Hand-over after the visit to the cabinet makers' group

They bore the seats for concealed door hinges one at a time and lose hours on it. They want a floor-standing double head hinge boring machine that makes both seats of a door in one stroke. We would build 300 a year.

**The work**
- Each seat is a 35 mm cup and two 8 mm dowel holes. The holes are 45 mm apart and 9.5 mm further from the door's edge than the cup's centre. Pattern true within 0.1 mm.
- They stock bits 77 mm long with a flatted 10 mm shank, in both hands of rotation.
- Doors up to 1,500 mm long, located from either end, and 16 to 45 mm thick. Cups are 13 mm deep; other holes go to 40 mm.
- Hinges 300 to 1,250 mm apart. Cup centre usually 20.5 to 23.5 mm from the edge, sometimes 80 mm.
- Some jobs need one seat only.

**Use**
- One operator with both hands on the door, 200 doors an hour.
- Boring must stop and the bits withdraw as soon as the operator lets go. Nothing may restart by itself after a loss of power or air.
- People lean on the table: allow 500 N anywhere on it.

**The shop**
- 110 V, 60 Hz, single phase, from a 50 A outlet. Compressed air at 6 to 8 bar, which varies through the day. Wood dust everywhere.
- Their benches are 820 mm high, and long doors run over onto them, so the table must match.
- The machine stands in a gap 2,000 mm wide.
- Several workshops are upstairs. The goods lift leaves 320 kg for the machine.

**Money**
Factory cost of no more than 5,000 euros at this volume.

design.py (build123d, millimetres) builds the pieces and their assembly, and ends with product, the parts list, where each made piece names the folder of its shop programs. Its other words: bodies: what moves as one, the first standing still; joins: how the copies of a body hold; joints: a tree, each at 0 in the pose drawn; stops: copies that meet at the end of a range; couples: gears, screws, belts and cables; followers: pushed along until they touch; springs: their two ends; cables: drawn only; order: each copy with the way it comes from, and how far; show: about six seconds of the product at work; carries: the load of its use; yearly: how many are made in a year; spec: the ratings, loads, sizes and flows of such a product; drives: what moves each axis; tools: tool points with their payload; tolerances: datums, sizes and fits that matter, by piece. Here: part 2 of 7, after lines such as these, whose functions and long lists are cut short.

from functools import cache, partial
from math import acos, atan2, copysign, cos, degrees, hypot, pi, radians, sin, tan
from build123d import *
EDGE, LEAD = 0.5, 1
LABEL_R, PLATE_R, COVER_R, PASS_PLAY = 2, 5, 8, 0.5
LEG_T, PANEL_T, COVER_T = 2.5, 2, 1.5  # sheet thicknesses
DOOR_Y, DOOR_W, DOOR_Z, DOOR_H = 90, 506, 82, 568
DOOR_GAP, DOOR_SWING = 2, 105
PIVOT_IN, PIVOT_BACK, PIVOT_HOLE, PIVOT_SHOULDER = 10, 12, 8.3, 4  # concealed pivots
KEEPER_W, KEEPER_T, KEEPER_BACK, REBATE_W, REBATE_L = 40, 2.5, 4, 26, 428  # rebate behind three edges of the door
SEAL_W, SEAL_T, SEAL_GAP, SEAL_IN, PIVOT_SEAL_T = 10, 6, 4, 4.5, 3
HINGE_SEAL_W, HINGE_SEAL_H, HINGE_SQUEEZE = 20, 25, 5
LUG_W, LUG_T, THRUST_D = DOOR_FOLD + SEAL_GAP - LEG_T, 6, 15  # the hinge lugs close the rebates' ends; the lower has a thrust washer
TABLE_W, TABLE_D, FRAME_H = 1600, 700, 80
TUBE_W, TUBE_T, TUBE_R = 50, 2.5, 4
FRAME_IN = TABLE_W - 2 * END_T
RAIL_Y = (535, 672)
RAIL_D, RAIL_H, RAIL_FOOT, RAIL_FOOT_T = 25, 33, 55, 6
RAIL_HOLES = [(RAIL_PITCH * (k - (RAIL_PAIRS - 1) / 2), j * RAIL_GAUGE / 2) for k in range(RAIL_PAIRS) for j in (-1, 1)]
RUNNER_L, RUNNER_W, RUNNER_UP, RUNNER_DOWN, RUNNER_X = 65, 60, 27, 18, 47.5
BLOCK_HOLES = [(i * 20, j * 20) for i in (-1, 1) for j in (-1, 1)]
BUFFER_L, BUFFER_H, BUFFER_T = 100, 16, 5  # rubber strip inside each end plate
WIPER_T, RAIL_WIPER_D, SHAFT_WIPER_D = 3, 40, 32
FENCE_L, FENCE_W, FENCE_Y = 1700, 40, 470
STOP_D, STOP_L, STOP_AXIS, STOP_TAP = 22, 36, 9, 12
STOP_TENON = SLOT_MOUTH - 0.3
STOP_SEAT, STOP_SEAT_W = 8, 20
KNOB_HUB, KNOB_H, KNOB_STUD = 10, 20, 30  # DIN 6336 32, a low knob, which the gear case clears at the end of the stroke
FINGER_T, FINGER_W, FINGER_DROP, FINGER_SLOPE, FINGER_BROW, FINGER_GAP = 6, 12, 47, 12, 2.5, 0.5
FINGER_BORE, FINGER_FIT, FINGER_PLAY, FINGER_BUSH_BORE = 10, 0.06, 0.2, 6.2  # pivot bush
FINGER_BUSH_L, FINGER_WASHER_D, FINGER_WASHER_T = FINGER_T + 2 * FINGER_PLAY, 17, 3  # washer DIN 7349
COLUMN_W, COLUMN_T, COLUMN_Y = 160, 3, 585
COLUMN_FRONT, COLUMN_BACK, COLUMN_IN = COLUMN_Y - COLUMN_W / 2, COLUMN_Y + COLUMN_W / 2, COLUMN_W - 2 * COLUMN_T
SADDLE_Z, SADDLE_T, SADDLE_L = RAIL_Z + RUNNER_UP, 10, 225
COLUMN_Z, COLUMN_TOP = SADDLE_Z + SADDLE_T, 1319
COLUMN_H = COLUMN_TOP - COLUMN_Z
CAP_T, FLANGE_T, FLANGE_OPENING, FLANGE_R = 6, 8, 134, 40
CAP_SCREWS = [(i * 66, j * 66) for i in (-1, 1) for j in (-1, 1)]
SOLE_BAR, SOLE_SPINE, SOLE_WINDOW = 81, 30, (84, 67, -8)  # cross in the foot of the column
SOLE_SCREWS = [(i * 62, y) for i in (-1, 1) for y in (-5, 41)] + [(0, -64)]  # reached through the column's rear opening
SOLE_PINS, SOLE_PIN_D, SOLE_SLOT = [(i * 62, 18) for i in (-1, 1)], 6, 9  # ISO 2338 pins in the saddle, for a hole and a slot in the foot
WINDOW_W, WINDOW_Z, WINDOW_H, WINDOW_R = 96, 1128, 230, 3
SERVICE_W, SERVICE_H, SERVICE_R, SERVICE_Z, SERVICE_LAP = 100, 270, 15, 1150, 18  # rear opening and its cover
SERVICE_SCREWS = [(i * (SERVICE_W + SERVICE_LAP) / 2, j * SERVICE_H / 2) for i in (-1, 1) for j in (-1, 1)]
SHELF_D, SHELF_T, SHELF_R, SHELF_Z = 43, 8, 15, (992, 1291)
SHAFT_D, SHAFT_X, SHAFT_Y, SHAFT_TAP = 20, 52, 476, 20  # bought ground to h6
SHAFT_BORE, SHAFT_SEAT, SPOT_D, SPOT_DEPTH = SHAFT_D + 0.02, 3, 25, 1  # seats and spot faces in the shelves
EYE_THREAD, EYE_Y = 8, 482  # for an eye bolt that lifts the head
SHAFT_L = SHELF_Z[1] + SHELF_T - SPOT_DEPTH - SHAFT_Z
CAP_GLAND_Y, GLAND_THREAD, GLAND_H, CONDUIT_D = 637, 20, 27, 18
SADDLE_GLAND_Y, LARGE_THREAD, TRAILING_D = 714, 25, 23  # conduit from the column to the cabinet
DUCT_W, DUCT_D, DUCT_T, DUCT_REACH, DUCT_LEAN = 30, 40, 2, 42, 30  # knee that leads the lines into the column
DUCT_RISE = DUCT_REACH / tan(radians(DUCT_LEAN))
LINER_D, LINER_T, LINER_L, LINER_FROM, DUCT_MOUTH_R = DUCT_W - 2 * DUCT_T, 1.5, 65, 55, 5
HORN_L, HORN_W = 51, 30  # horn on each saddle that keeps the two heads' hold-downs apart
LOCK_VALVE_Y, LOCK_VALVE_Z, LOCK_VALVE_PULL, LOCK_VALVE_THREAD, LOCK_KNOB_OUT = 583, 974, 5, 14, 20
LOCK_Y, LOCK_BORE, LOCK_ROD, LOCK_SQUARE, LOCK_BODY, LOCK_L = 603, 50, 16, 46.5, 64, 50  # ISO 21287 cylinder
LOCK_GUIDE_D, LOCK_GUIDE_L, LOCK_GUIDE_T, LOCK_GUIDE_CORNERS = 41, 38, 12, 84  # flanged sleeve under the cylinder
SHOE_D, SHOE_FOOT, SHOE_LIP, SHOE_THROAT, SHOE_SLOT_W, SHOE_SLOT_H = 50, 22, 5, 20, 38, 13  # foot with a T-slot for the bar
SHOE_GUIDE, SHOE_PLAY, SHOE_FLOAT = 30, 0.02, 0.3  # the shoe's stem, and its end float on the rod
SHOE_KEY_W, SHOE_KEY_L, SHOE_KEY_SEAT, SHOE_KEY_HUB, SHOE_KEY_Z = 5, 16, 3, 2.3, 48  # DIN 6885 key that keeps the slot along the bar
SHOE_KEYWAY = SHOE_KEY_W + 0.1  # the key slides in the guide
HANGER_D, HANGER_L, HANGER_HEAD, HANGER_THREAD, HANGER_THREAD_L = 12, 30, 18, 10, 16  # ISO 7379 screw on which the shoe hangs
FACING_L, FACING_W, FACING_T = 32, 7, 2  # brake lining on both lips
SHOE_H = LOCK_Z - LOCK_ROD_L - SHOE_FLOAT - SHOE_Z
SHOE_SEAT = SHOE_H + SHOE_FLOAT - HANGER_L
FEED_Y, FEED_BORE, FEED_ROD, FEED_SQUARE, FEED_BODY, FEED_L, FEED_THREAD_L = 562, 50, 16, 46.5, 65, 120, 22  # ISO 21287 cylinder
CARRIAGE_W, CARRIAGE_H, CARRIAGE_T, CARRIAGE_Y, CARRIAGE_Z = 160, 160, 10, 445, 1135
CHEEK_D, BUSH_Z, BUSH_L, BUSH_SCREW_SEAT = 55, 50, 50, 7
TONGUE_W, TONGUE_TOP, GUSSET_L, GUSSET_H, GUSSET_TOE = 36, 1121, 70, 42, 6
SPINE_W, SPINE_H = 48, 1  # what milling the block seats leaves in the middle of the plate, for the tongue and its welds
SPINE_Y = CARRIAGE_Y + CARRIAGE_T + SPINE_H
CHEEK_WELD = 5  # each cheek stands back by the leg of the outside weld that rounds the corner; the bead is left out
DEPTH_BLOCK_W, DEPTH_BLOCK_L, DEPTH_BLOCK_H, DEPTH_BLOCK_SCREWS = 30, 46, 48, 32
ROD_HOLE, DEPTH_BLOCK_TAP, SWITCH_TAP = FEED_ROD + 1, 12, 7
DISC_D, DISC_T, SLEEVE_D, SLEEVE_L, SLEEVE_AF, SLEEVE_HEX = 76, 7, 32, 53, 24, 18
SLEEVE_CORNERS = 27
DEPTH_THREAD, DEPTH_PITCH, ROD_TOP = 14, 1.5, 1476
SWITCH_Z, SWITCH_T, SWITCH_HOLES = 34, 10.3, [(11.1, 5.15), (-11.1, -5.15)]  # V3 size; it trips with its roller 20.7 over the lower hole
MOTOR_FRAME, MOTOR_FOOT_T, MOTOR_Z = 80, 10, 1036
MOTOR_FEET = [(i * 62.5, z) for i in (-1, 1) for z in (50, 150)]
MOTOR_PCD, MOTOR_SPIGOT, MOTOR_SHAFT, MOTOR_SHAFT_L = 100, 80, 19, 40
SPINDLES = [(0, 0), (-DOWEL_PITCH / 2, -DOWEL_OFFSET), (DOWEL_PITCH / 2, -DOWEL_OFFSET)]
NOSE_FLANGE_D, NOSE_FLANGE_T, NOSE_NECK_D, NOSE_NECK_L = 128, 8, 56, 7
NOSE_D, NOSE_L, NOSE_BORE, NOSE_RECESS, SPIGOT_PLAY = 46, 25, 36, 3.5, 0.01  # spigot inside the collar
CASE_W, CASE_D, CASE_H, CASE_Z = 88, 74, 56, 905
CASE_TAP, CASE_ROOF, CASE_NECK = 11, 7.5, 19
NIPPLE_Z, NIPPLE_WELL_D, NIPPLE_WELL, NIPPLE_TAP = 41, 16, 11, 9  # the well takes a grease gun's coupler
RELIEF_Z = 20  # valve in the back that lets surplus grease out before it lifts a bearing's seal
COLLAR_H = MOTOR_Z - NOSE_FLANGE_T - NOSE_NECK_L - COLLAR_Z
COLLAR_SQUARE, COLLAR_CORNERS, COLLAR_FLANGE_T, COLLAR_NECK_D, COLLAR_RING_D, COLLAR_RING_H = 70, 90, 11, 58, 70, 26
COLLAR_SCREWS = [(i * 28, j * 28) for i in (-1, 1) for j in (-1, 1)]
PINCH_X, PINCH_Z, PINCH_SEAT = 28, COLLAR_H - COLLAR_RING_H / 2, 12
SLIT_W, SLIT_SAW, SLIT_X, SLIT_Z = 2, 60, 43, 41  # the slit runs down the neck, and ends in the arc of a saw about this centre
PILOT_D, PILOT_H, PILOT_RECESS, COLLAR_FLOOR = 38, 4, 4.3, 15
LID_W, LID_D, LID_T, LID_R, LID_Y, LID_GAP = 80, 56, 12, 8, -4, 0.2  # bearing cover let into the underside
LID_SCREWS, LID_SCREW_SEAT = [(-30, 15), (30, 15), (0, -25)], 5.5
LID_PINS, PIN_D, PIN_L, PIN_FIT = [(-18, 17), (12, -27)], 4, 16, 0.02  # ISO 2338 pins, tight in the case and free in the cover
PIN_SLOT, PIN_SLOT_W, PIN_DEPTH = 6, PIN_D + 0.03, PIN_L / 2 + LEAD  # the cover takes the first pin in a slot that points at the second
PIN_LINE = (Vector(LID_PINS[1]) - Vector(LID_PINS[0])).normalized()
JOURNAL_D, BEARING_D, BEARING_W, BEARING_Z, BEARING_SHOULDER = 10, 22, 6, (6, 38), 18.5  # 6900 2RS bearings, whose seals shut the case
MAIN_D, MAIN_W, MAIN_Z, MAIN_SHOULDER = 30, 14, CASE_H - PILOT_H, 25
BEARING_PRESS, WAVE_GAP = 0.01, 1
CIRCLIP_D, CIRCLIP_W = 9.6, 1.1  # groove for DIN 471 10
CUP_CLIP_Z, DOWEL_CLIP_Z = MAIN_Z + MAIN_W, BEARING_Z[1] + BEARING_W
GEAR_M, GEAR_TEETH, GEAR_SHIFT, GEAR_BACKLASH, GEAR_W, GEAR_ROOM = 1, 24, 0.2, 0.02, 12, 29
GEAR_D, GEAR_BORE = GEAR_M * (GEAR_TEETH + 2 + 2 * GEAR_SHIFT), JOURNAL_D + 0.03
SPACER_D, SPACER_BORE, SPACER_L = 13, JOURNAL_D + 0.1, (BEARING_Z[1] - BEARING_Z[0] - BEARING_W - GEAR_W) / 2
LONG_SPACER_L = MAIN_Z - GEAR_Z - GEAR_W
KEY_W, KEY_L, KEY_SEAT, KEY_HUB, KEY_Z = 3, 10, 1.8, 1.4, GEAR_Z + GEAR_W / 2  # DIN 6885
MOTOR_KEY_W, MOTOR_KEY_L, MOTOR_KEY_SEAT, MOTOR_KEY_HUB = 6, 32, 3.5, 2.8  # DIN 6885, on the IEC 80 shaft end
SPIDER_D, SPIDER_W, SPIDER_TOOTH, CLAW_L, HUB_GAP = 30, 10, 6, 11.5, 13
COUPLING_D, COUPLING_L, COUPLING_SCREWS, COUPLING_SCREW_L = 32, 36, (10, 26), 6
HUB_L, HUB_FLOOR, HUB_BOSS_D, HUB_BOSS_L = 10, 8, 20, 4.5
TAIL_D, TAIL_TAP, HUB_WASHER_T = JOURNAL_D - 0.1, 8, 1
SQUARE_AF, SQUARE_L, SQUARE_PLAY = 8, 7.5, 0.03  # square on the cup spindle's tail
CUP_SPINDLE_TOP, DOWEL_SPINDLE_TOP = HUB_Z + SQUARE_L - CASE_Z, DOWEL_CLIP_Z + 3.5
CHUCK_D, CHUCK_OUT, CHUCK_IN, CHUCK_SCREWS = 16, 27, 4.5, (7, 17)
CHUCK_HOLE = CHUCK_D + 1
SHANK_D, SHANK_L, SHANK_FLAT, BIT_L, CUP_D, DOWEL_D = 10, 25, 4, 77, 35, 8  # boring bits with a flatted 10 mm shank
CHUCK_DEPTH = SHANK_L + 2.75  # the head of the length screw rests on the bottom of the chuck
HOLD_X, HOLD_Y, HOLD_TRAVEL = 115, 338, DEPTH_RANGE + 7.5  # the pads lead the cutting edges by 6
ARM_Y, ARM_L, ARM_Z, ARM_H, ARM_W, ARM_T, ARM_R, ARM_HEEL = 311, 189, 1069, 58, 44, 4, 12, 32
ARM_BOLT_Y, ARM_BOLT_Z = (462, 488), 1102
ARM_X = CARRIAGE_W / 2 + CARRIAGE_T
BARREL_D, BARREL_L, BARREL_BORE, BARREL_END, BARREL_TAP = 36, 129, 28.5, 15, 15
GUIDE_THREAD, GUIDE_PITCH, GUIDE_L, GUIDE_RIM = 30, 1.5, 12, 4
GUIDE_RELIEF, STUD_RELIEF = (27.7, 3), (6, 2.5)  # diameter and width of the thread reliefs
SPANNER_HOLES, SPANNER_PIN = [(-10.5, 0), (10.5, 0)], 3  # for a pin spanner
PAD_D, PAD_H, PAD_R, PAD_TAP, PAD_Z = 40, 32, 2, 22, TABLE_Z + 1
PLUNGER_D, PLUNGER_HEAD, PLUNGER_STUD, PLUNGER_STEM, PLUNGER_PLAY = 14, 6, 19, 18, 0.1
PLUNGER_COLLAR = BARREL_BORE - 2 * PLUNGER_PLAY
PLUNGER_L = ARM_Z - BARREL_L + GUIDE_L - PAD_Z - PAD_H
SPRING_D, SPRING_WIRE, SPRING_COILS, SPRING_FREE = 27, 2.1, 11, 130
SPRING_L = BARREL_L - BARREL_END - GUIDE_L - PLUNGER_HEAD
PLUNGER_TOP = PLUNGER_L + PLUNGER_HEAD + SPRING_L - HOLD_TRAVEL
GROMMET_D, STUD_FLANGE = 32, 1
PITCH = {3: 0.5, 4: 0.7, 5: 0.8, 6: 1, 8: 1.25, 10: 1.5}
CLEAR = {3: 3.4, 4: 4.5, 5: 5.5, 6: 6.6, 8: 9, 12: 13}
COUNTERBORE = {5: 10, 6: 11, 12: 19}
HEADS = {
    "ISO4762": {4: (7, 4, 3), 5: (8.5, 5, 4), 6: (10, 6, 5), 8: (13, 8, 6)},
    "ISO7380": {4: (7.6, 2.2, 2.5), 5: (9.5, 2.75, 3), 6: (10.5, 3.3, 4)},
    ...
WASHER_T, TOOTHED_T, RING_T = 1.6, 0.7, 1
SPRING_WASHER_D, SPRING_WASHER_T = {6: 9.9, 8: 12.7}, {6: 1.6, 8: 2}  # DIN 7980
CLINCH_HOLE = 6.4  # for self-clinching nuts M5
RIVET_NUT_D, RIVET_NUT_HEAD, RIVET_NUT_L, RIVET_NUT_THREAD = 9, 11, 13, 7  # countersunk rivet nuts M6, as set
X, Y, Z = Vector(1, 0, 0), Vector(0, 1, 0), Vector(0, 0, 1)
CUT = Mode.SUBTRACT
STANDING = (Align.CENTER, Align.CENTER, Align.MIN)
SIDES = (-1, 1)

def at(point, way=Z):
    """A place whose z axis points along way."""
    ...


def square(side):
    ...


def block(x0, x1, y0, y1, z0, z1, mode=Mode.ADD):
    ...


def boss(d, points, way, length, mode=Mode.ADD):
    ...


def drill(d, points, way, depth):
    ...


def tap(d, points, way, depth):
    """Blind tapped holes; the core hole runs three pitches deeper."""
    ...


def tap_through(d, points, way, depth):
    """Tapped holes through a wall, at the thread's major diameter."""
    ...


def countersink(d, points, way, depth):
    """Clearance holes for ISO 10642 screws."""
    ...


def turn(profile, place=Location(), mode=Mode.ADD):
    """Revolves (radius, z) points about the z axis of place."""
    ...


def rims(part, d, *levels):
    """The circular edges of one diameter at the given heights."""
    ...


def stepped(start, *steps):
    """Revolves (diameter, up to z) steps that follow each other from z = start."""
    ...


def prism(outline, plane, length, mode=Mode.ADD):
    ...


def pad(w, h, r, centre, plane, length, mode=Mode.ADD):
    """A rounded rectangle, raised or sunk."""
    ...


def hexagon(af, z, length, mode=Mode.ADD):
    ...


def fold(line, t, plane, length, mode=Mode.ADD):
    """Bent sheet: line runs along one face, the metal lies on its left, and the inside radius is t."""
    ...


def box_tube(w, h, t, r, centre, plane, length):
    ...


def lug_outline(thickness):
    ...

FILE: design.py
def make_stop_body():
    """Round bar, drilled through, with a seat for the knob and a tenon for the fence's slot; the finger's pivot screws into its +x end."""
    with BuildPart() as p:
        boss(STOP_D, [(-STOP_L / 2, 0, 0)], X, STOP_L)
        chamfer(p.edges().filter_by(GeomType.CIRCLE), EDGE)
        block(-STOP_SEAT_W / 2, STOP_SEAT_W / 2, -STOP_D, STOP_D, STOP_SEAT, STOP_D, CUT)
        for s in SIDES:
            block(-STOP_L, STOP_L, s * STOP_TENON / 2, s * STOP_D, -STOP_D, -STOP_AXIS, CUT)
        tap(6, [(STOP_L / 2, 0, 0)], -X, STOP_TAP)
        drill(6 - PITCH[6], [(-STOP_L / 2, 0, 0)], X, STOP_L)
        drill(CLEAR[6], [(0, 0, -STOP_D / 2)], Z, STOP_D)
    return p.part


def make_stop_finger():
    """Lies on the fence and hangs down its face; flipped back, it lies on its sloping edge."""
    back = -FENCE_W / 2 - FINGER_GAP
    front, slope = back - FINGER_W, radians(FINGER_SLOPE)
    brow = STOP_AXIS / cos(slope) + (front + FINGER_BROW) * tan(slope)
    outline = [(0, -STOP_AXIS), (-STOP_AXIS * sin(slope), STOP_AXIS * cos(slope)), (front + FINGER_BROW, brow), (front, brow - FINGER_BROW),
               (front, FINGER_W - FINGER_DROP), (back - FINGER_W / 2, -FINGER_DROP), (back, -FINGER_DROP), (back, -STOP_AXIS)]
    with BuildPart() as p:
        with BuildSketch(Plane.YZ):
            with BuildLine():
                Polyline(*outline[1:], outline[0])
                ThreePointArc(outline[0], (STOP_AXIS, 0), outline[1])
            make_face()
            Circle(FINGER_BORE / 2, mode=CUT)
        extrude(amount=FINGER_T / 2, both=True)
    return p.part


def make_finger_bush():
    """The pivot screw is drawn tight on it, and the finger stays free."""
    with BuildPart() as p:
        Cylinder((FINGER_BORE - FINGER_FIT) / 2, FINGER_BUSH_L, align=STANDING)
        chamfer(p.edges().group_by(Axis.Z)[-1], EDGE)
        drill(FINGER_BUSH_BORE, [(0, 0, 0)], Z, FINGER_BUSH_L)
    return p.part


# ---------------------------------------------------------------- column
RUNNER_SCREWS = [(s * RUNNER_X + x, rail + y) for rail in RAIL_Y for s in SIDES for x, y in BLOCK_HOLES]


def make_column_base():
    """The saddle: screwed to the blocks on their rails before the column stands on it. The origin is under the middle of the column."""
    half, rear = COLUMN_W / 2, SADDLE_L - COLUMN_W / 2
    with BuildPart() as p:
        block(-half, half, -half, rear, 0, SADDLE_T)
        block(half, half + HORN_L, rear - HORN_W, rear, 0, SADDLE_T)
        fillet(p.edges().filter_by(Axis.Z).sort_by(Axis.X)[:-2], 2 * COLUMN_T)
        drill(CLEAR[8], [(x, y - COLUMN_Y, 0) for x, y in RUNNER_SCREWS], Z, SADDLE_T)
        tap_through(8, SOLE_SCREWS, Z, SADDLE_T)
        drill(SOLE_PIN_D - PIN_FIT, SOLE_PINS, Z, SADDLE_T)
        drill(CLEAR[8], [(x, LOCK_Y - COLUMN_Y + y, 0) for x, y in square(LOCK_SQUARE)], Z, SADDLE_T)
        drill(LOCK_GUIDE_D + 2 * PASS_PLAY, [(0, LOCK_Y - COLUMN_Y, 0)], Z, SADDLE_T)
        tap_through(LARGE_THREAD, [(0, SADDLE_GLAND_Y - COLUMN_Y, 0)], Z, SADDLE_T)
    return p.part


def make_lock_guide():
    """Clamped between saddle and lock cylinder; its greased sleeve reaches down to the shoe's foot and takes a push on the head."""
    with BuildPart() as p:
        with BuildSketch():
            Rectangle(LOCK_BODY, LOCK_BODY)
            Circle(LOCK_GUIDE_CORNERS / 2, mode=Mode.INTERSECT)
        extrude(amount=LOCK_GUIDE_T)
        boss(LOCK_GUIDE_D, [(0, 0, 0)], -Z, LOCK_GUIDE_L)
        drill(SHOE_GUIDE, [(0, 0, -LOCK_GUIDE_L)], Z, LOCK_GUIDE_L + LOCK_GUIDE_T)
        chamfer(rims(p, LOCK_GUIDE_D, -LOCK_GUIDE_L) + rims(p, SHOE_GUIDE, -LOCK_GUIDE_L), EDGE)
        drill(CLEAR[8], square(LOCK_SQUARE), Z, LOCK_GUIDE_T)
        block(0, SHOE_GUIDE / 2 + SHOE_KEY_HUB, -SHOE_KEYWAY / 2, SHOE_KEYWAY / 2, -LOCK_GUIDE_L, LOCK_GUIDE_T, CUT)
    return p.part


def make_lock_shoe():
    """Its foot hooks under the lock bar and its stem slides in the guide. It hangs free on the cylinder's rod, which takes no side load."""
    stem = SHOE_GUIDE - SHOE_PLAY
    with BuildPart() as p:
        stepped(0, (SHOE_D, SHOE_FOOT), (stem, SHOE_H))
        chamfer(rims(p, SHOE_D, 0, SHOE_FOOT) + rims(p, stem, SHOE_H), EDGE)
        drill(CLEAR[HANGER_D], [(0, 0, 0)], Z, SHOE_H)
        drill(COUNTERBORE[HANGER_D], [(0, 0, 0)], Z, SHOE_SEAT)
        block(-SHOE_D, SHOE_D, -SHOE_THROAT / 2, SHOE_THROAT / 2, 0, SHOE_LIP, CUT)
        block(-SHOE_D, SHOE_D, -SHOE_SLOT_W / 2, SHOE_SLOT_W / 2, SHOE_LIP, SHOE_LIP + SHOE_SLOT_H, CUT)
        with BuildSketch(Plane.XZ.offset(SHOE_GUIDE / 2 - SHOE_KEY_SEAT)), Locations((0, SHOE_KEY_Z)):
            SlotOverall(SHOE_KEY_L, SHOE_KEY_W, rotation=90)
        extrude(amount=SHOE_KEY_W, mode=CUT)
    return p.part


def make_column_foot():
    """Welded into the bottom of the column; the heads of the rail block screws stand between its arms."""
    half, lock, (length, width, offset) = COLUMN_IN / 2, LOCK_Y - COLUMN_Y, SOLE_WINDOW
    with BuildPart() as p:
        block(-half, half, lock - SOLE_BAR / 2, lock + SOLE_BAR / 2, 0, FLANGE_T)
        block(-SOLE_SPINE / 2, SOLE_SPINE / 2, -half, half, 0, FLANGE_T)
        fillet(p.edges().filter_by(Axis.Z).sort_by_distance((0, lock, 0))[:4], FLANGE_T / 2)
        pad(length, width, FLANGE_T / 2, (offset, lock), Plane.XY, FLANGE_T, CUT)
        drill(CLEAR[8], SOLE_SCREWS, Z, FLANGE_T)
        drill(SOLE_PIN_D + PIN_FIT, SOLE_PINS[:1], Z, FLANGE_T)
        pad(SOLE_SLOT, SOLE_PIN_D + PIN_FIT, SOLE_PIN_D / 2 - EDGE, SOLE_PINS[1], Plane.XY, FLANGE_T, CUT)
    return p.part


def make_column_shell():
    w = COLUMN_W / 2
    with BuildPart() as p:
        fold([(-w, w), (-w, -w), (w, -w), (w, w)], COLUMN_T, Plane.XY, COLUMN_H)
        pad(WINDOW_W, WINDOW_H, WINDOW_R, (0, WINDOW_Z - COLUMN_Z), Plane.XZ, w, CUT)
        drill(LOCK_VALVE_THREAD + PASS_PLAY, [(w, LOCK_VALVE_Y - COLUMN_Y, LOCK_VALVE_Z - COLUMN_Z)], -X, COLUMN_T)
    return p.part


def make_column_back():
    with BuildPart() as p:
        block(-COLUMN_IN / 2, COLUMN_IN / 2, -COLUMN_T, 0, 0, COLUMN_H)
        pad(SERVICE_W, SERVICE_H, SERVICE_R, (0, SERVICE_Z - COLUMN_Z), Plane.XZ, COLUMN_T, CUT)
        drill(CLINCH_HOLE, [(x, 0, SERVICE_Z - COLUMN_Z + z) for x, z in SERVICE_SCREWS], -Y, COLUMN_T)
        pad(LINER_D, (DUCT_D - 3 * DUCT_T) / sin(radians(DUCT_LEAN)), DUCT_MOUTH_R, (0, DUCT_RISE), Plane.XZ, COLUMN_T, CUT)
    return p.part


def make_column_cover():
    with BuildPart() as p:
        pad(SERVICE_W + 2 * SERVICE_LAP, SERVICE_H + 2 * SERVICE_LAP, COVER_R, (0, 0), Plane.XZ, -COVER_T)
        drill(CLEAR[5], [(x, 0, z) for x, z in SERVICE_SCREWS], Y, COVER_T)
    return p.part


DUCT_WAY = Z.rotate(Axis.X, DUCT_LEAN)


def make_column_duct():
    """Rectangular tube, mitred between the saddle and the column's back."""
    with BuildPart() as p:
        box_tube(DUCT_W, DUCT_D, DUCT_T, 1.5 * DUCT_T, (0, 0), Plane(at(Y * DUCT_REACH - DUCT_WAY * DUCT_D, DUCT_WAY)), 3 * DUCT_RISE)
        block(-DUCT_W, DUCT_W, 0, 2 * DUCT_REACH, 0, 2 * DUCT_RISE, Mode.INTERSECT)
    return p.part


def make_column_flange():
    """Welded into the top of the column for the cap's screws"""
    with BuildPart() as p:
        pad(COLUMN_IN, COLUMN_IN, 2 * COLUMN_T, (0, 0), Plane.XY, -FLANGE_T)
        pad(FLANGE_OPENING, FLANGE_OPENING, FLANGE_R, (0, 0), Plane.XY, -FLANGE_T, CUT)
        tap_through(8, [(x, y, 0) for x, y in CAP_SCREWS], -Z, FLANGE_T)
    return p.part


SHAFT_HOLES, EYE_HOLE = [(s * SHAFT_X, SHAFT_Y - COLUMN_FRONT, SHELF_T) for s in SIDES], (0, EYE_Y - COLUMN_FRONT, SHELF_T)


def shelf_blank(p):
    block(-COLUMN_W / 2, COLUMN_W / 2, -SHELF_D, 0, 0, SHELF_T)
    fillet(p.edges().filter_by(Axis.Z).group_by(Axis.Y)[0], SHELF_R)


def make_shaft_shelf():
    """The guide shafts stand in its seats."""
    with BuildPart() as p:
        shelf_blank(p)
        drill(SHAFT_BORE, SHAFT_HOLES, -Z, SHAFT_SEAT)
        drill(CLEAR[8], SHAFT_HOLES, -Z, SHELF_T)
    return p.part


def make_upper_shaft_shelf():
    """The guide shafts go in through it, and end flush with the spot faces for their washers."""
    with BuildPart() as p:
        shelf_blank(p)
        drill(SHAFT_BORE, SHAFT_HOLES, -Z, SHELF_T)
        drill(SPOT_D, SHAFT_HOLES, -Z, SPOT_DEPTH)
        tap_through(EYE_THREAD, [EYE_HOLE], -Z, SHELF_T)
    return p.part


def make_column_cap():
    feed = FEED_Y - COLUMN_Y
    with BuildPart() as p:
        pad(COLUMN_W, COLUMN_W, 2 * COLUMN_T, (0, 0), Plane.XY, CAP_T)
        drill(CLEAR[8], [(x, y, 0) for x, y in CAP_SCREWS] + [(x, feed + y, 0) for x, y in square(FEED_SQUARE)], Z, CAP_T)
        drill(ROD_HOLE, [(0, feed, 0)], Z, CAP_T)
        countersink(5, [(0, feed + s * DEPTH_BLOCK_SCREWS / 2, 0) for s in SIDES], Z, CAP_T)
        tap_through(GLAND_THREAD, [(0, CAP_GLAND_Y - COLUMN_Y, 0)], Z, CAP_T)
    return p.part


def make_guide_shaft():
    with BuildPart() as p:
        Cylinder(SHAFT_D / 2, SHAFT_L, align=STANDING)
        chamfer(p.edges().filter_by(GeomType.CIRCLE), EDGE)
        tap(8, [(0, 0, 0)], Z, SHAFT_TAP)
        tap(8, [(0, 0, SHAFT_L)], -Z, SHAFT_TAP)
    return p.part


DEPTH_BLOCK_HOLES = [(0, s * DEPTH_BLOCK_SCREWS / 2, 0) for s in SIDES]
SWITCH_SCREWS = [(-DEPTH_BLOCK_W / 2, y, SWITCH_Z + z) for y, z in SWITCH_HOLES]


def make_depth_block():
    with BuildPart() as p:
        Box(DEPTH_BLOCK_W, DEPTH_BLOCK_L, DEPTH_BLOCK_H, align=STANDING)
        chamfer(p.edges().filter_by(Axis.Z), LEAD)
        drill(ROD_HOLE, [(0, 0, 0)], Z, DEPTH_BLOCK_H)
        tap(5, DEPTH_BLOCK_HOLES, Z, DEPTH_BLOCK_TAP)
        tap(3, SWITCH_SCREWS, X, SWITCH_TAP)
    return p.part


def make_depth_sleeve():
    """Stop disc, barrel, and a hexagon that holds the thread."""
    top = SLEEVE_L + SLEEVE_HEX
    with BuildPart() as p:
        stepped(0, (DISC_D, DISC_T), (SLEEVE_D, SLEEVE_L), (SLEEVE_CORNERS, top))
        chamfer(rims(p, DISC_D, 0, DISC_T), EDGE)
        chamfer(rims(p, SLEEVE_D, SLEEVE_L) + rims(p, SLEEVE_CORNERS, top), LEAD)
        with BuildSketch(Plane.XY.offset(SLEEVE_L)):
            Circle(SLEEVE_D / 2)
            RegularPolygon(SLEEVE_AF / 2, 6, major_radius=False, mode=CUT)
        extrude(amount=SLEEVE_HEX, mode=CUT)
        drill(ROD_HOLE, [(0, 0, 0)], Z, SLEEVE_L)
        tap_through(DEPTH_THREAD, [(0, 0, 0)], Z, top)
    return p.part


# ---------------------------------------------------------------- carriage and hold-downs
BUSHES = [(i * SHAFT_X, j * BUSH_Z) for i in SIDES for j in SIDES]
BUSH_SCREWS = [(bx + x, bz + z) for bx, bz in BUSHES for x, z in BLOCK_HOLES]
MOTOR_SEAT_HOLES = [(x, 0, MOTOR_Z + z - CARRIAGE_Z) for x, z in MOTOR_FEET]


def make_carriage_plate():
    """Takes IEC 80 feet in front and four SC20UU blocks behind, on faces that are milled after welding; the origin is the middle of its face."""
    with BuildPart() as p:
        block(-CARRIAGE_W / 2, CARRIAGE_W / 2, 0, CARRIAGE_T, -CARRIAGE_H / 2, CARRIAGE_H / 2)
        block(-SPINE_W / 2, SPINE_W / 2, CARRIAGE_T, CARRIAGE_T + SPINE_H, -CARRIAGE_H / 2, CARRIAGE_H / 2)
        drill(CLEAR[6], [(x, 0, z) for x, z in BUSH_SCREWS], Y, CARRIAGE_T)
        drill(COUNTERBORE[6], [(x, 0, z) for x, z in BUSH_SCREWS], Y, BUSH_SCREW_SEAT)
        tap_through(8, MOTOR_SEAT_HOLES, Y, CARRIAGE_T)
    return p.part


def make_carriage_cheek():
    """Welded down the outside corner and across both ends; the inside corner stays clean for the bush blocks."""
    with BuildPart() as p:
        block(-CARRIAGE_T / 2, CARRIAGE_T / 2, CHEEK_WELD, CHEEK_D, -CARRIAGE_H / 2, CARRIAGE_H / 2)
        tap_through(8, [(-CARRIAGE_T / 2, y - CARRIAGE_Y, ARM_BOLT_Z - CARRIAGE_Z) for y in ARM_BOLT_Y], X, CARRIAGE_T)
    return p.part


def make_carriage_tongue():
    """Reaches through the column's window to the cylinder rod."""
    with BuildPart() as p:
        block(-TONGUE_W / 2, TONGUE_W / 2, SPINE_Y - FEED_Y, 0, -CARRIAGE_T, 0)
        boss(TONGUE_W, [(0, 0, 0)], -Z, CARRIAGE_T)
        drill(CLEAR[12], [(0, 0, 0)], -Z, CARRIAGE_T)
    return p.part


def make_carriage_gusset():
    outline = [(0, 0), (GUSSET_L, 0), (GUSSET_L, GUSSET_TOE), (GUSSET_TOE, GUSSET_H), (0, GUSSET_H)]
    with BuildPart() as p:
        prism(outline, Plane.YZ.offset(-CARRIAGE_T / 2), CARRIAGE_T)
    return p.part


def make_right_hold_down_bracket():
    with BuildPart() as p:
        fold([(0, ARM_H), (0, 0), (ARM_W, 0)], ARM_T, Plane.XZ, -ARM_L)
        fillet(p.edges().filter_by(Axis.Z).group_by(Axis.X)[-1].sort_by(Axis.Y)[-1], ARM_HEEL)
        fillet(p.edges().filter_by(Axis.X).group_by(Axis.Z)[-1] + p.edges().filter_by(Axis.Z).group_by(Axis.X)[-1].sort_by(Axis.Y)[:1], ARM_R)
        drill(CLEAR[8], [(0, y - ARM_Y, ARM_BOLT_Z - ARM_Z) for y in ARM_BOLT_Y], X, ARM_T)
        drill(CLEAR[8], [(HOLD_X - ARM_X, HOLD_Y - ARM_Y, 0)], Z, ARM_T)
    return p.part


def make_left_hold_down_bracket():
    right = make_right_hold_down_bracket()
    with BuildPart() as p:
        add(right)
        mirror(about=Plane.YZ, mode=Mode.REPLACE)
    return p.part


def make_hold_down_tube():
    with BuildPart() as p:
        Cylinder(BARREL_D / 2, BARREL_L, align=STANDING)
        chamfer(p.edges().filter_by(GeomType.CIRCLE), EDGE)
        drill(BARREL_BORE, [(0, 0, 0)], Z, BARREL_L - BARREL_END)
        drill(GUIDE_THREAD, [(0, 0, 0)], Z, BARREL_TAP)
        tap_through(8, [(0, 0, 0)], Z, BARREL_L)
    return p.part


def make_hold_down_bush():
    with BuildPart() as p:
        stepped(-GUIDE_RIM, (BARREL_D, 0), GUIDE_RELIEF, (GUIDE_THREAD, GUIDE_L))
        drill(PLUNGER_D, [(0, 0, -GUIDE_RIM)], Z, GUIDE_RIM + GUIDE_L)
        chamfer(rims(p, BARREL_D, -GUIDE_RIM, 0) + rims(p, PLUNGER_D, GUIDE_L), EDGE)
        chamfer(rims(p, GUIDE_THREAD, GUIDE_L), LEAD)
        drill(SPANNER_PIN, [(x, y, -GUIDE_RIM) for x, y in SPANNER_HOLES], Z, SPANNER_PIN)
    return p.part


def make_hold_down_rod():
    """Stud for the pad, rod, collar for the spring, and a stem that guides the spring and ends the stroke."""
    rod, seat = PLUNGER_D - PLUNGER_PLAY, PLUNGER_L + PLUNGER_HEAD
    neck, relief = STUD_RELIEF
    with BuildPart() as p:
        stepped(-PLUNGER_STUD, (8, -relief), (neck, 0), (rod, PLUNGER_L), (PLUNGER_COLLAR, seat), (PLUNGER_STEM, PLUNGER_TOP))
        chamfer(rims(p, rod, 0) + rims(p, PLUNGER_COLLAR, PLUNGER_L, seat), EDGE)
        chamfer(rims(p, 8, -PLUNGER_STUD) + rims(p, PLUNGER_STEM, PLUNGER_TOP), LEAD)
    return p.part


def make_hold_down_spring():
    with BuildPart() as p:
        Cylinder(SPRING_D / 2, SPRING_L, align=STANDING)
        drill(SPRING_D - 2 * SPRING_WIRE, [(0, 0, 0)], Z, SPRING_L)
    return p.part

def make_hold_down_pad():
    with BuildPart() as p:
        Cylinder(PAD_D / 2, PAD_H, align=STANDING)
        fillet(p.edges().filter_by(GeomType.CIRCLE), PAD_R)
        tap(8, [(0, 0, PAD_H)], -Z, PAD_TAP)
    return p.part


# ---------------------------------------------------------------- boring head
MOTOR_FACE_HOLES = square(MOTOR_PCD * cos(pi / 4))


def make_motor_nose():
    """Bolts to the IEC 80 B14 face; the head's collar clamps on its spigot."""
    neck = -NOSE_FLANGE_T - NOSE_NECK_L
    spigot, end = NOSE_D - SPIGOT_PLAY, neck - NOSE_L
    with BuildPart() as p:
        stepped(end, (spigot, neck), (NOSE_NECK_D, -NOSE_FLANGE_T), (NOSE_FLANGE_D, 0))
        drill(MOTOR_SPIGOT, [(0, 0, 0)], -Z, NOSE_RECESS)
        drill(NOSE_BORE, [(0, 0, 0)], -Z, -end)
        chamfer(rims(p, spigot, end) + rims(p, NOSE_FLANGE_D, -NOSE_FLANGE_T), LEAD)
        chamfer(rims(p, MOTOR_SPIGOT, 0) + rims(p, NOSE_FLANGE_D, 0) + rims(p, NOSE_NECK_D, neck), EDGE)
        countersink(6, [(x, y, -NOSE_FLANGE_T) for x, y in MOTOR_FACE_HOLES], Z, NOSE_FLANGE_T)
    return p.part


def claws(plane):
    """Two claws on the plane's x axis; a tooth of the spider lies on each diagonal."""
    with BuildSketch(plane) as face:
        with PolarLocations(SPIDER_TOOTH / 2 / sin(pi / 4), 2):
            Polygon((0, 0), (COUPLING_D, -COUPLING_D), (COUPLING_D, COUPLING_D), align=None)
        Circle(COUPLING_D / 2, mode=Mode.INTERSECT)
        Circle(MOTOR_SHAFT / 2, mode=CUT)
    extrude(face.sketch, CLAW_L)


def make_drive_coupling():
    """Keyed on the motor's shaft, flush with its end, and kept there by two set screws; its claws drive the spider."""
    with BuildPart() as p:
        Cylinder(COUPLING_D / 2, COUPLING_L, align=STANDING)
        drill(MOTOR_SHAFT, [(0, 0, 0)], Z, COUPLING_L)
        chamfer(rims(p, COUPLING_D, COUPLING_L) + rims(p, MOTOR_SHAFT, COUPLING_L), EDGE)
        claws(Plane.YX)
        block(0, MOTOR_SHAFT / 2 + MOTOR_KEY_HUB, -MOTOR_KEY_W / 2, MOTOR_KEY_W / 2, 0, COUPLING_L, CUT)
        tap_through(6, [(0, 0, z) for z in COUPLING_SCREWS], Y, COUPLING_D / 2)
    return p.part


def make_spindle_hub():
    """The spider drives its claws; a screw and washer in its recess draw it down on the cup spindle's square."""
    with BuildPart() as p:
        stepped(0, (HUB_BOSS_D, HUB_BOSS_L), (COUPLING_D, HUB_L))
        chamfer(rims(p, HUB_BOSS_D, 0) + rims(p, COUPLING_D, HUB_BOSS_L), EDGE)
        drill(MOTOR_SHAFT, [(0, 0, HUB_FLOOR)], Z, HUB_L)
        Box(SQUARE_AF, SQUARE_AF, HUB_FLOOR, align=STANDING, mode=CUT)
        claws(Plane.XY.offset(HUB_L))
    return p.part


def make_head_collar():
    """Pilot and square flange for the gear case, with the seat of the thrust bearing; neck; and a slit ring that clamps on the motor nose."""
    ring, rim, pilot = COLLAR_H - COLLAR_RING_H, COLLAR_RING_D / 2, PILOT_D - SPIGOT_PLAY
    with BuildPart() as p:
        stepped(-PILOT_H, (pilot, 0), (COLLAR_NECK_D, ring), (COLLAR_RING_D, COLLAR_H))
        with BuildSketch():
            Rectangle(COLLAR_SQUARE, COLLAR_SQUARE)
            Circle(COLLAR_CORNERS / 2, mode=Mode.INTERSECT)
        extrude(amount=COLLAR_FLANGE_T)
        drill(NOSE_D, [(0, 0, COLLAR_FLOOR)], Z, COLLAR_H)
        drill(MAIN_SHOULDER, [(0, 0, -PILOT_H)], Z, COLLAR_H)
        drill(MAIN_D, [(0, 0, -PILOT_H)], Z, MAIN_W)
        chamfer(rims(p, COLLAR_RING_D, ring, COLLAR_H) + rims(p, NOSE_D, COLLAR_H), LEAD)
        chamfer(rims(p, pilot, -PILOT_H) + rims(p, MAIN_D, -PILOT_H), EDGE)
        drill(CLEAR[5], [(x, y, 0) for x, y in COLLAR_SCREWS], Z, COLLAR_FLANGE_T)
        block(0, rim, -SLIT_W / 2, SLIT_W / 2, SLIT_Z, COLLAR_H, CUT)
        drill(SLIT_SAW, [(SLIT_X, -SLIT_W / 2, SLIT_Z)], Y, SLIT_W)
        tap_through(6, [(PINCH_X, 0, PINCH_Z)], Y, rim)
        drill(CLEAR[6], [(PINCH_X, 0, PINCH_Z)], -Y, rim)
        drill(COUNTERBORE[6], [(PINCH_X, -PINCH_SEAT, PINCH_Z)], -Y, rim)
    return p.part


def make_gear_case():
    """The dowel spindles' upper bearings slide in up to shoulders that take their thrust; the gears run in lithium grease."""
    upper, front, back = BEARING_Z[1], [(0, -CASE_D / 2, NIPPLE_Z)], [(0, CASE_D / 2, RELIEF_Z)]
    with BuildPart() as p:
        Box(CASE_W, CASE_D, CASE_H, align=STANDING)
        chamfer(p.edges().filter_by(Axis.Z), LEAD)
        pad(LID_W, LID_D, LID_R, (0, LID_Y), Plane.XY, LID_T, CUT)
        drill(GEAR_ROOM, [(x, y, 0) for x, y in SPINDLES], Z, upper)
        drill(BEARING_D, [(x, y, upper) for x, y in SPINDLES[1:]], Z, BEARING_W)
        drill(BEARING_SHOULDER, [(x, y, 0) for x, y in SPINDLES[1:]], Z, CASE_H - CASE_ROOF)
        drill(CASE_NECK, [(0, 0, 0)], Z, CASE_H)
        drill(PILOT_D, [(0, 0, CASE_H)], -Z, PILOT_RECESS)
        chamfer(rims(p, BEARING_D, upper) + rims(p, PILOT_D, CASE_H), EDGE)
        tap(5, [(x, y, CASE_H) for x, y in COLLAR_SCREWS], -Z, CASE_TAP)
        tap(5, [(x, y, LID_T) for x, y in LID_SCREWS], Z, CASE_TAP)
        drill(PIN_D - PIN_FIT, [(x, y, LID_T) for x, y in LID_PINS], Z, PIN_DEPTH)
        drill(NIPPLE_WELL_D, front, Y, NIPPLE_WELL)
        tap(6, front, Y, NIPPLE_WELL + NIPPLE_TAP)
        drill(6 - PITCH[6], front, Y, CASE_D / 2)
        tap(6, back, -Y, NIPPLE_TAP)
        drill(6 - PITCH[6], back, -Y, CASE_D / 2)
    return p.part


def make_gear_case_cover():
    """The lower bearings slide in it, on wave washers."""
    with BuildPart() as p:
        pad(LID_W - 2 * LID_GAP, LID_D - 2 * LID_GAP, LID_R, (0, LID_Y), Plane.XY, LID_T)
        drill(BEARING_D, [(x, y, LID_T) for x, y in SPINDLES], -Z, BEARING_W + WAVE_GAP)
        drill(PIN_D + PIN_FIT, LID_PINS[1:], Z, LID_T)
        chamfer(p.edges().group_by(Axis.Z)[-1], EDGE)
        with BuildSketch(Plane((*LID_PINS[0], LID_T), PIN_LINE, Z)):
            SlotOverall(PIN_SLOT, PIN_SLOT_W)
        extrude(amount=-PIN_DEPTH, mode=CUT)
        drill(CHUCK_HOLE, [(x, y, 0) for x, y in SPINDLES], Z, LID_T)
        drill(CLEAR[5], [(x, y, 0) for x, y in LID_SCREWS], Z, LID_T)
        drill(COUNTERBORE[5], [(x, y, 0) for x, y in LID_SCREWS], Z, LID_SCREW_SEAT)
    return p.part


KEYWAY_FLOOR = Plane.YZ.offset(JOURNAL_D / 2 - KEY_SEAT)


def spindle(p, clip, top):
    """Chuck, shoulder, grinding relief, journal with keyway, circlip groove and tail; z = 0 is the underside of the gear case."""
    lower = BEARING_Z[0]
    stepped(-CHUCK_OUT, (CHUCK_D, CHUCK_IN), (SPACER_D, lower), (CIRCLIP_D, lower + CIRCLIP_W), (JOURNAL_D + BEARING_PRESS, clip),
            (CIRCLIP_D, clip + CIRCLIP_W), (TAIL_D, top))
    drill(SHANK_D, [(0, 0, -CHUCK_OUT)], Z, CHUCK_DEPTH)
    chamfer(rims(p, CHUCK_D, -CHUCK_OUT, CHUCK_IN) + rims(p, SHANK_D, -CHUCK_OUT) + rims(p, TAIL_D, top), EDGE)
    tap_through(5, [(0, 0, z - CHUCK_OUT) for z in CHUCK_SCREWS], X, CHUCK_D / 2)
    with BuildSketch(KEYWAY_FLOOR) as keyway, Locations((0, KEY_Z)):
        SlotOverall(KEY_L, KEY_W, rotation=90)
    extrude(keyway.sketch, KEY_W, mode=CUT)


def make_cup_spindle():
    with BuildPart() as p:
        spindle(p, CUP_CLIP_Z, CUP_SPINDLE_TOP)
        with BuildSketch(Plane.XY.offset(CUP_SPINDLE_TOP)):
            Circle(JOURNAL_D)
            Rectangle(SQUARE_AF - SQUARE_PLAY, SQUARE_AF - SQUARE_PLAY, mode=CUT)
        extrude(amount=-SQUARE_L, mode=CUT)
        tap(4, [(0, 0, CUP_SPINDLE_TOP)], -Z, TAIL_TAP)
    return p.part


def make_dowel_spindle():
    with BuildPart() as p:
        spindle(p, DOWEL_CLIP_Z, DOWEL_SPINDLE_TOP)
    return p.part


def make_spindle_gear():
    pressure, pitch = radians(20), GEAR_M * GEAR_TEETH / 2
    base, tip, root = pitch * cos(pressure), GEAR_D / 2, pitch - GEAR_M * (1.25 - GEAR_SHIFT)
    thick = GEAR_M * (pi / 2 + 2 * GEAR_SHIFT * tan(pressure)) - GEAR_BACKLASH

    def flank(r, tooth, side):
        roll = acos(min(base / r, 1))
        angle = tooth * 2 * pi / GEAR_TEETH + side * (thick / (2 * pitch) + tan(pressure) - pressure - tan(roll) + roll)
        return r * cos(angle), r * sin(angle)

    radii = [base + (tip - base) * (k / 5) ** 1.5 for k in range(6)]
    with BuildPart() as p:
        with BuildSketch():
            with BuildLine():
                for k in range(GEAR_TEETH):
                    for s in SIDES:
                        Line(flank(root, k, s), flank(base, k, s))
                        Spline(*[flank(r, k, s) for r in radii])
                    RadiusArc(flank(tip, k, 1), flank(tip, k, -1), tip)
                    RadiusArc(flank(root, k + 1, -1), flank(root, k, 1), root)
            make_face()
        extrude(amount=GEAR_W)
        drill(GEAR_BORE, [(0, 0, 0)], Z, GEAR_W)
        chamfer(rims(p, GEAR_BORE, 0, GEAR_W), EDGE)
        block(0, JOURNAL_D / 2 + KEY_HUB, -KEY_W / 2, KEY_W / 2, 0, GEAR_W, CUT)
    return p.part


def spacer(length):
    Cylinder(SPACER_D / 2, length, align=STANDING)
    drill(SPACER_BORE, [(0, 0, 0)], Z, length)


def make_spindle_spacer():
    with BuildPart() as p:
        spacer(SPACER_L)
    return p.part


def make_thrust_spacer():
    with BuildPart() as p:
        spacer(LONG_SPACER_L)
    return p.part


# ---------------------------------------------------------------- bought: fasteners and bearings
@cache
def make_screw(standard, d, length):
    head, high, key = HEADS[standard][d]
    r, tip = head / 2, min(0.12 * d, 0.6)
    with BuildPart() as p:
        if standard == "ISO4017":
            hexagon(head, 0, high)
            turn([(r - 0.1, high), (r + 1.2, high - 1), (r + 1.2, high)], mode=CUT)
        elif standard == "ISO10642":
            turn([(0, 0), (r, 0), (d / 2, -high), (0, -high)])
        elif standard == "ISO4762":
            turn([(0, 0), (r, 0), (r, 0.9 * high), (r - 0.1 * high, high), (0, high)])
        else:
            turn([(0, 0), (r, 0), (r, high), (0, high)])
            fillet(p.edges().group_by(Axis.Z)[-1], 0.8 * min(high, r - 0.6 * key))
        turn([(0, 0), (d / 2, 0), (d / 2, tip - length), (d / 2 - tip, -length), (0, -length)])
        top = 0 if standard == "ISO10642" else high
        if standard == "ISO7045":
            block(-key / 2, key / 2, -0.35, 0.35, high / 2, high, CUT)
            block(-0.35, 0.35, -key / 2, key / 2, high / 2, high, CUT)
        elif key:
            hexagon(key, top, -0.55 * high, CUT)
    return p.part


def make_set_screw(d, length):
    with BuildPart() as p:
        turn([(0, 0), (d / 2, 0), (d / 2, 0.6 - length), (d / 2 - 0.6, -length), (0, -length)])
        hexagon(d / 2, 0, -0.4 * min(d, length), CUT)
    return p.part


def make_shoulder_screw():
    """Shoulder 8, thread M6; the head is that of ISO 7379."""
    with BuildPart() as p:
        stepped(-PIVOT_SHOULDER - 10, (6, -PIVOT_SHOULDER), (7.98, 0), (13, 5.5))
        chamfer(rims(p, 13, 5.5), EDGE)
        hexagon(4, 5.5, -3.3, CUT)
    return p.part


def make_shoe_screw():
    with BuildPart() as p:
        stepped(-HANGER_L - HANGER_THREAD_L, (HANGER_THREAD, -HANGER_L), (HANGER_D, 0), (HANGER_HEAD, 9))
        chamfer(rims(p, HANGER_HEAD, 9) + rims(p, HANGER_THREAD, -HANGER_L - HANGER_THREAD_L), EDGE)
        hexagon(6, 9, -5, CUT)
    return p.part


@cache
def make_ring(bore, outside, length):
    """Washers and bearing rings."""
    with BuildPart() as p:
        Cylinder(outside / 2, length, align=STANDING)
        drill(bore, [(0, 0, 0)], Z, length)
    return p.part


def make_washer(d):
    return make_ring(d + 0.4, 2 * d, WASHER_T)


def make_spring_washer(d):
    """DIN 7980, pressed flat."""
    with BuildPart() as p:
        add(make_ring(d + 0.1, SPRING_WASHER_D[d], SPRING_WASHER_T[d]))
        block(0, d, -0.4, 0.4, 0, SPRING_WASHER_T[d], CUT)
    return p.part


def make_clinch_nut():
    with BuildPart() as p:
        stepped(-0.9, (CLINCH_HOLE, 0), (8.7, 2))
        drill(5, [(0, 0, -1)], Z, 4)
    return p.part


def make_rivet_nut():
    """As set: its shank has bulged under the tube's wall."""
    r, head, wall, thread_top = RIVET_NUT_D / 2, RIVET_NUT_HEAD / 2, -TUBE_T, RIVET_NUT_THREAD - RIVET_NUT_L
    with BuildPart() as p:
        turn([(3.6, 0), (head, 0), (r, r - head), (r, wall), (6, wall), (6, wall - 1.5), (r, wall - 2), (r, -RIVET_NUT_L), (3, -RIVET_NUT_L),
              (3, thread_top), (3.6, thread_top)])
    return p.part


def make_bearing_ring(inner):
    with BuildPart() as p:
        add(make_ring(JOURNAL_D, 13.8, BEARING_W) if inner else make_ring(14.4, BEARING_D, BEARING_W))
        with Locations((0, 0, BEARING_W / 2)):
            Torus(6.4, 1.2 if inner else 1.21, mode=Mode.ADD if inner else CUT)
    return p.part


def make_thrust_bearing_ring(inner):
    with BuildPart() as p:
        add(make_ring(JOURNAL_D, 17.4, MAIN_W) if inner else make_ring(18, MAIN_D, MAIN_W))
        with Locations(*[(0, 0, MAIN_W / 2 + s * MAIN_W / 5) for s in SIDES]):
            Torus(8.4, 1.8 if inner else 1.81, mode=Mode.ADD if inner else CUT)
    return p.part


def make_nut(d, af, high):
    r, edge = af / 2, af / 12
    with BuildPart() as p:
        hexagon(af, 0, high)
        turn([(d / 2, 0), (r - 0.1, 0), (r + edge, edge), (r + edge, high - edge), (r - 0.1, high), (d / 2, high)], mode=Mode.INTERSECT)
    return p.part


def make_spindle_circlip():
    with BuildPart() as p:
        boss(13, [(0, 0, 0)], Z, 1)
        boss(3.6, [(6.3, s * 2.4, 0) for s in SIDES], Z, 1)
        drill(CIRCLIP_D, [(0, 0, 0)], Z, 1)
        drill(1.5, [(6.3, s * 2.4, 0) for s in SIDES], Z, 1)
        block(0, 9, -0.7, 0.7, 0, 1, CUT)
    return p.part


def make_wave_washer():
    strip, reach = 0.2, BEARING_D / 2
    crest = WAVE_GAP + 0.2 - strip
    wave = [(-reach, 0), (-0.6 * reach, crest), (0, 0), (0.6 * reach, crest), (reach, 0)]
    with BuildPart() as p:
        with BuildSketch(Plane.XZ):
            with BuildLine():
                for lift in (0, strip):
                    for (x0, z0), (x1, z1) in zip(wave, wave[1:]):
                        Spline((x0, z0 + lift), (x1, z1 + lift), tangents=[X, X])
                for s in SIDES:
                    Line((s * reach, 0), (s * reach, strip))
            make_face()
        extrude(amount=reach, both=True)
        boss(BEARING_D - 0.5, [(0, 0, -1)], Z, 4, Mode.INTERSECT)
        drill(CHUCK_HOLE + 0.5, [(0, 0, -1)], Z, 4)
    return p.part


def make_dowel_pin(d):
    with BuildPart() as p:
        Cylinder(d / 2, PIN_L, align=STANDING)
        chamfer(p.edges().filter_by(GeomType.CIRCLE), d / 10)
    return p.part


def make_key(width, length):
    with BuildPart() as p:
        with BuildSketch(Plane.YZ):
            SlotOverall(length, width, rotation=90)
        extrude(amount=width)
    return p.part


def make_grease_nipple():
    with BuildPart() as p:
        turn([(0, -6), (3, -6), (3, 3), (2, 5), (3.2, 7), (3.2, 8.5), (2, 10), (0, 10)])
        hexagon(7, 0, 3)
    return p.part


def make_grease_relief():
    with BuildPart() as p:
        stepped(-6, (6, 6))
        hexagon(8, 0, 4)
        drill(2.5, [(0, 0, -6)], Z, 9)
    return p.part


def make_coupling_spider():
    """Four teeth on the diagonals, with nibs that keep the hubs' faces off it."""
    with BuildPart() as p:
        with BuildSketch(Plane.XY.offset(1)):
            with PolarLocations(0, 2, start_angle=45, angular_range=180):
                Rectangle(2 * SPIDER_D, SPIDER_TOOTH)
            Circle(SPIDER_D / 2, mode=Mode.INTERSECT)
            Circle(8)
            Circle(5, mode=CUT)
        extrude(amount=SPIDER_W)
        chamfer(p.edges().group_by(Axis.Z)[0] + p.edges().group_by(Axis.Z)[-1], EDGE)
        boss(3, square(17), Z, SPIDER_W + 2)
    return p.part


def make_earth_stud():
    with BuildPart() as p:
        stepped(0, (8, STUD_FLANGE), (6, 16))
    return p.part


RING_BARREL = (20, 0, 3.5)


def make_earth_lug():
    """Crimped ring terminal; its barrel points along x."""
    with BuildPart() as p:
        boss(12, [(0, 0, 0)], Z, RING_T)
        block(0, 12, -3, 3, 0, RING_T)
        boss(6.6, [RING_BARREL], -X, 10)
        drill(5, [RING_BARREL], -X, 8)
        drill(6.4, [(0, 0, 0)], Z, RING_T)
    return p.part


def make_door_seal():
    """Foam strip on the three sides of the rebate; x = 0 is its glued face, y = 0 its front edge."""
    w, h = KEEPER_W + REBATE_L - KEEPER_BACK - SEAL_IN, DOOR_H / 2 - SEAL_IN
    with BuildPart() as p:
        block(0, SEAL_T, 0, w, -h, h)
        block(0, SEAL_T, SEAL_W, w, SEAL_W - h, h - SEAL_W, CUT)
    return p.part


def make_hinge_seal():
    """Foam strip inside the side plate. The door's hinged edge squeezes it by 25%, and its corner by 37% as it swings past."""
    end = DOOR_H / 2 + DOOR_GAP - PIVOT_SEAL_T
    with BuildPart() as p:
        block(-HINGE_SEAL_H, 0, 0, HINGE_SEAL_W, -end, end)
    return p.part


def make_pivot_seal():
    """Foam pad on a hinge lug, between the end of the rebate's seal and the hinge seal."""
    with BuildPart() as p:
        lug_outline(PIVOT_SEAL_T)
        drill(THRUST_D + PASS_PLAY, [(0, 0, 0)], Z, PIVOT_SEAL_T)
    return p.part


def make_buffer(length, high):
    with BuildPart() as p:
        pad(length, high, 2, (0, 0), Plane.YZ, -BUFFER_T)
    return p.part


def make_shoe_facing():
    with BuildPart() as p:
        Box(FACING_L, FACING_W, FACING_T, align=STANDING)
    return p.part


def make_slot_nut():
    """For slot I8; z = 0 bears under the lips."""
    half = [(3.9, 2), (3.9, 0), (6.9, 0), (6.9, -3), (4, -6)]
    with BuildPart() as p:
        prism(half + [(-y, z) for y, z in half[::-1]], Plane.YZ.offset(-11), 22)
        drill(6, [(0, 0, -6)], Z, 8)
    return p.part


def make_star_knob():
    """Eight rounded lobes under a domed top, on a plain hub."""
    hub, top, dome = KNOB_HUB, KNOB_H, 60
    with BuildPart() as p:
        with BuildSketch(Plane.XY.offset(hub)) as star:
            Circle(16.5)
            with PolarLocations(18, 8):
                Circle(4, mode=CUT)
            fillet(star.vertices(), 2)
        extrude(amount=top - hub + 1)
        with Locations(at((0, 0, top - dome), X)):
            Sphere(dome, mode=Mode.INTERSECT)
        stepped(-KNOB_STUD, (6, 0), (18, hub))
    return p.part


# ---------------------------------------------------------------- bought: guides, cylinders, valves
def make_traverse_rail():
    foot = RAIL_FOOT_T - RAIL_H
    half = [(4, 0), (4, -RUNNER_DOWN), (10.5, foot), (RAIL_FOOT / 2, foot), (RAIL_FOOT / 2, -RAIL_H)]
    with BuildPart() as p:
        prism(half + [(-y, z) for y, z in half[::-1]], Plane.YZ.offset(-FRAME_IN / 2), FRAME_IN)
        boss(RAIL_D, [(1 - TABLE_W / 2, 0, 0)], X, TABLE_W - 2)
        drill(CLEAR[6], [(x, y, -RAIL_H) for x, y in RAIL_HOLES], Z, RAIL_FOOT_T)
    return p.part


def rail_mouth():
    """The opening of a block, which lets the rail's support through."""
    half = RUNNER_DOWN * tan(radians(25))
    prism([(0, 0), (-half, -RUNNER_DOWN), (half, -RUNNER_DOWN)], Plane.YZ.offset(-RUNNER_L / 2), RUNNER_L, CUT)


def make_rail_block():
    """The grease way is in its +y side."""
    with BuildPart() as p:
        block(-RUNNER_L / 2, RUNNER_L / 2, -RUNNER_W / 2, RUNNER_W / 2, -RUNNER_DOWN, RUNNER_UP)
        chamfer(p.edges().filter_by(Axis.X).group_by(Axis.Z)[0], 6)
        drill(RAIL_D + 0.04, [(-RUNNER_L / 2, 0, 0)], X, RUNNER_L)
        rail_mouth()
        for s in SIDES:
            drill(RAIL_WIPER_D, [(s * RUNNER_L / 2, 0, 0)], X * -s, WIPER_T)
        drill(8, [(x, y, RUNNER_UP) for x, y in BLOCK_HOLES], -Z, 12)
        drill(6, [(0, RUNNER_W / 2, 0)], -Y, 7)
        drill(2.5, [(0, 0, 0)], Y, RUNNER_W / 2)
    return p.part


def make_rail_wiper():
    with BuildPart() as p:
        boss(RAIL_WIPER_D, [(-WIPER_T / 2, 0, 0)], X, WIPER_T)
        drill(RAIL_D, [(-WIPER_T / 2, 0, 0)], X, WIPER_T)
        block(-WIPER_T, WIPER_T, -RUNNER_W / 2, RUNNER_W / 2, -RUNNER_DOWN, RUNNER_UP, Mode.INTERSECT)
        rail_mouth()
    return p.part
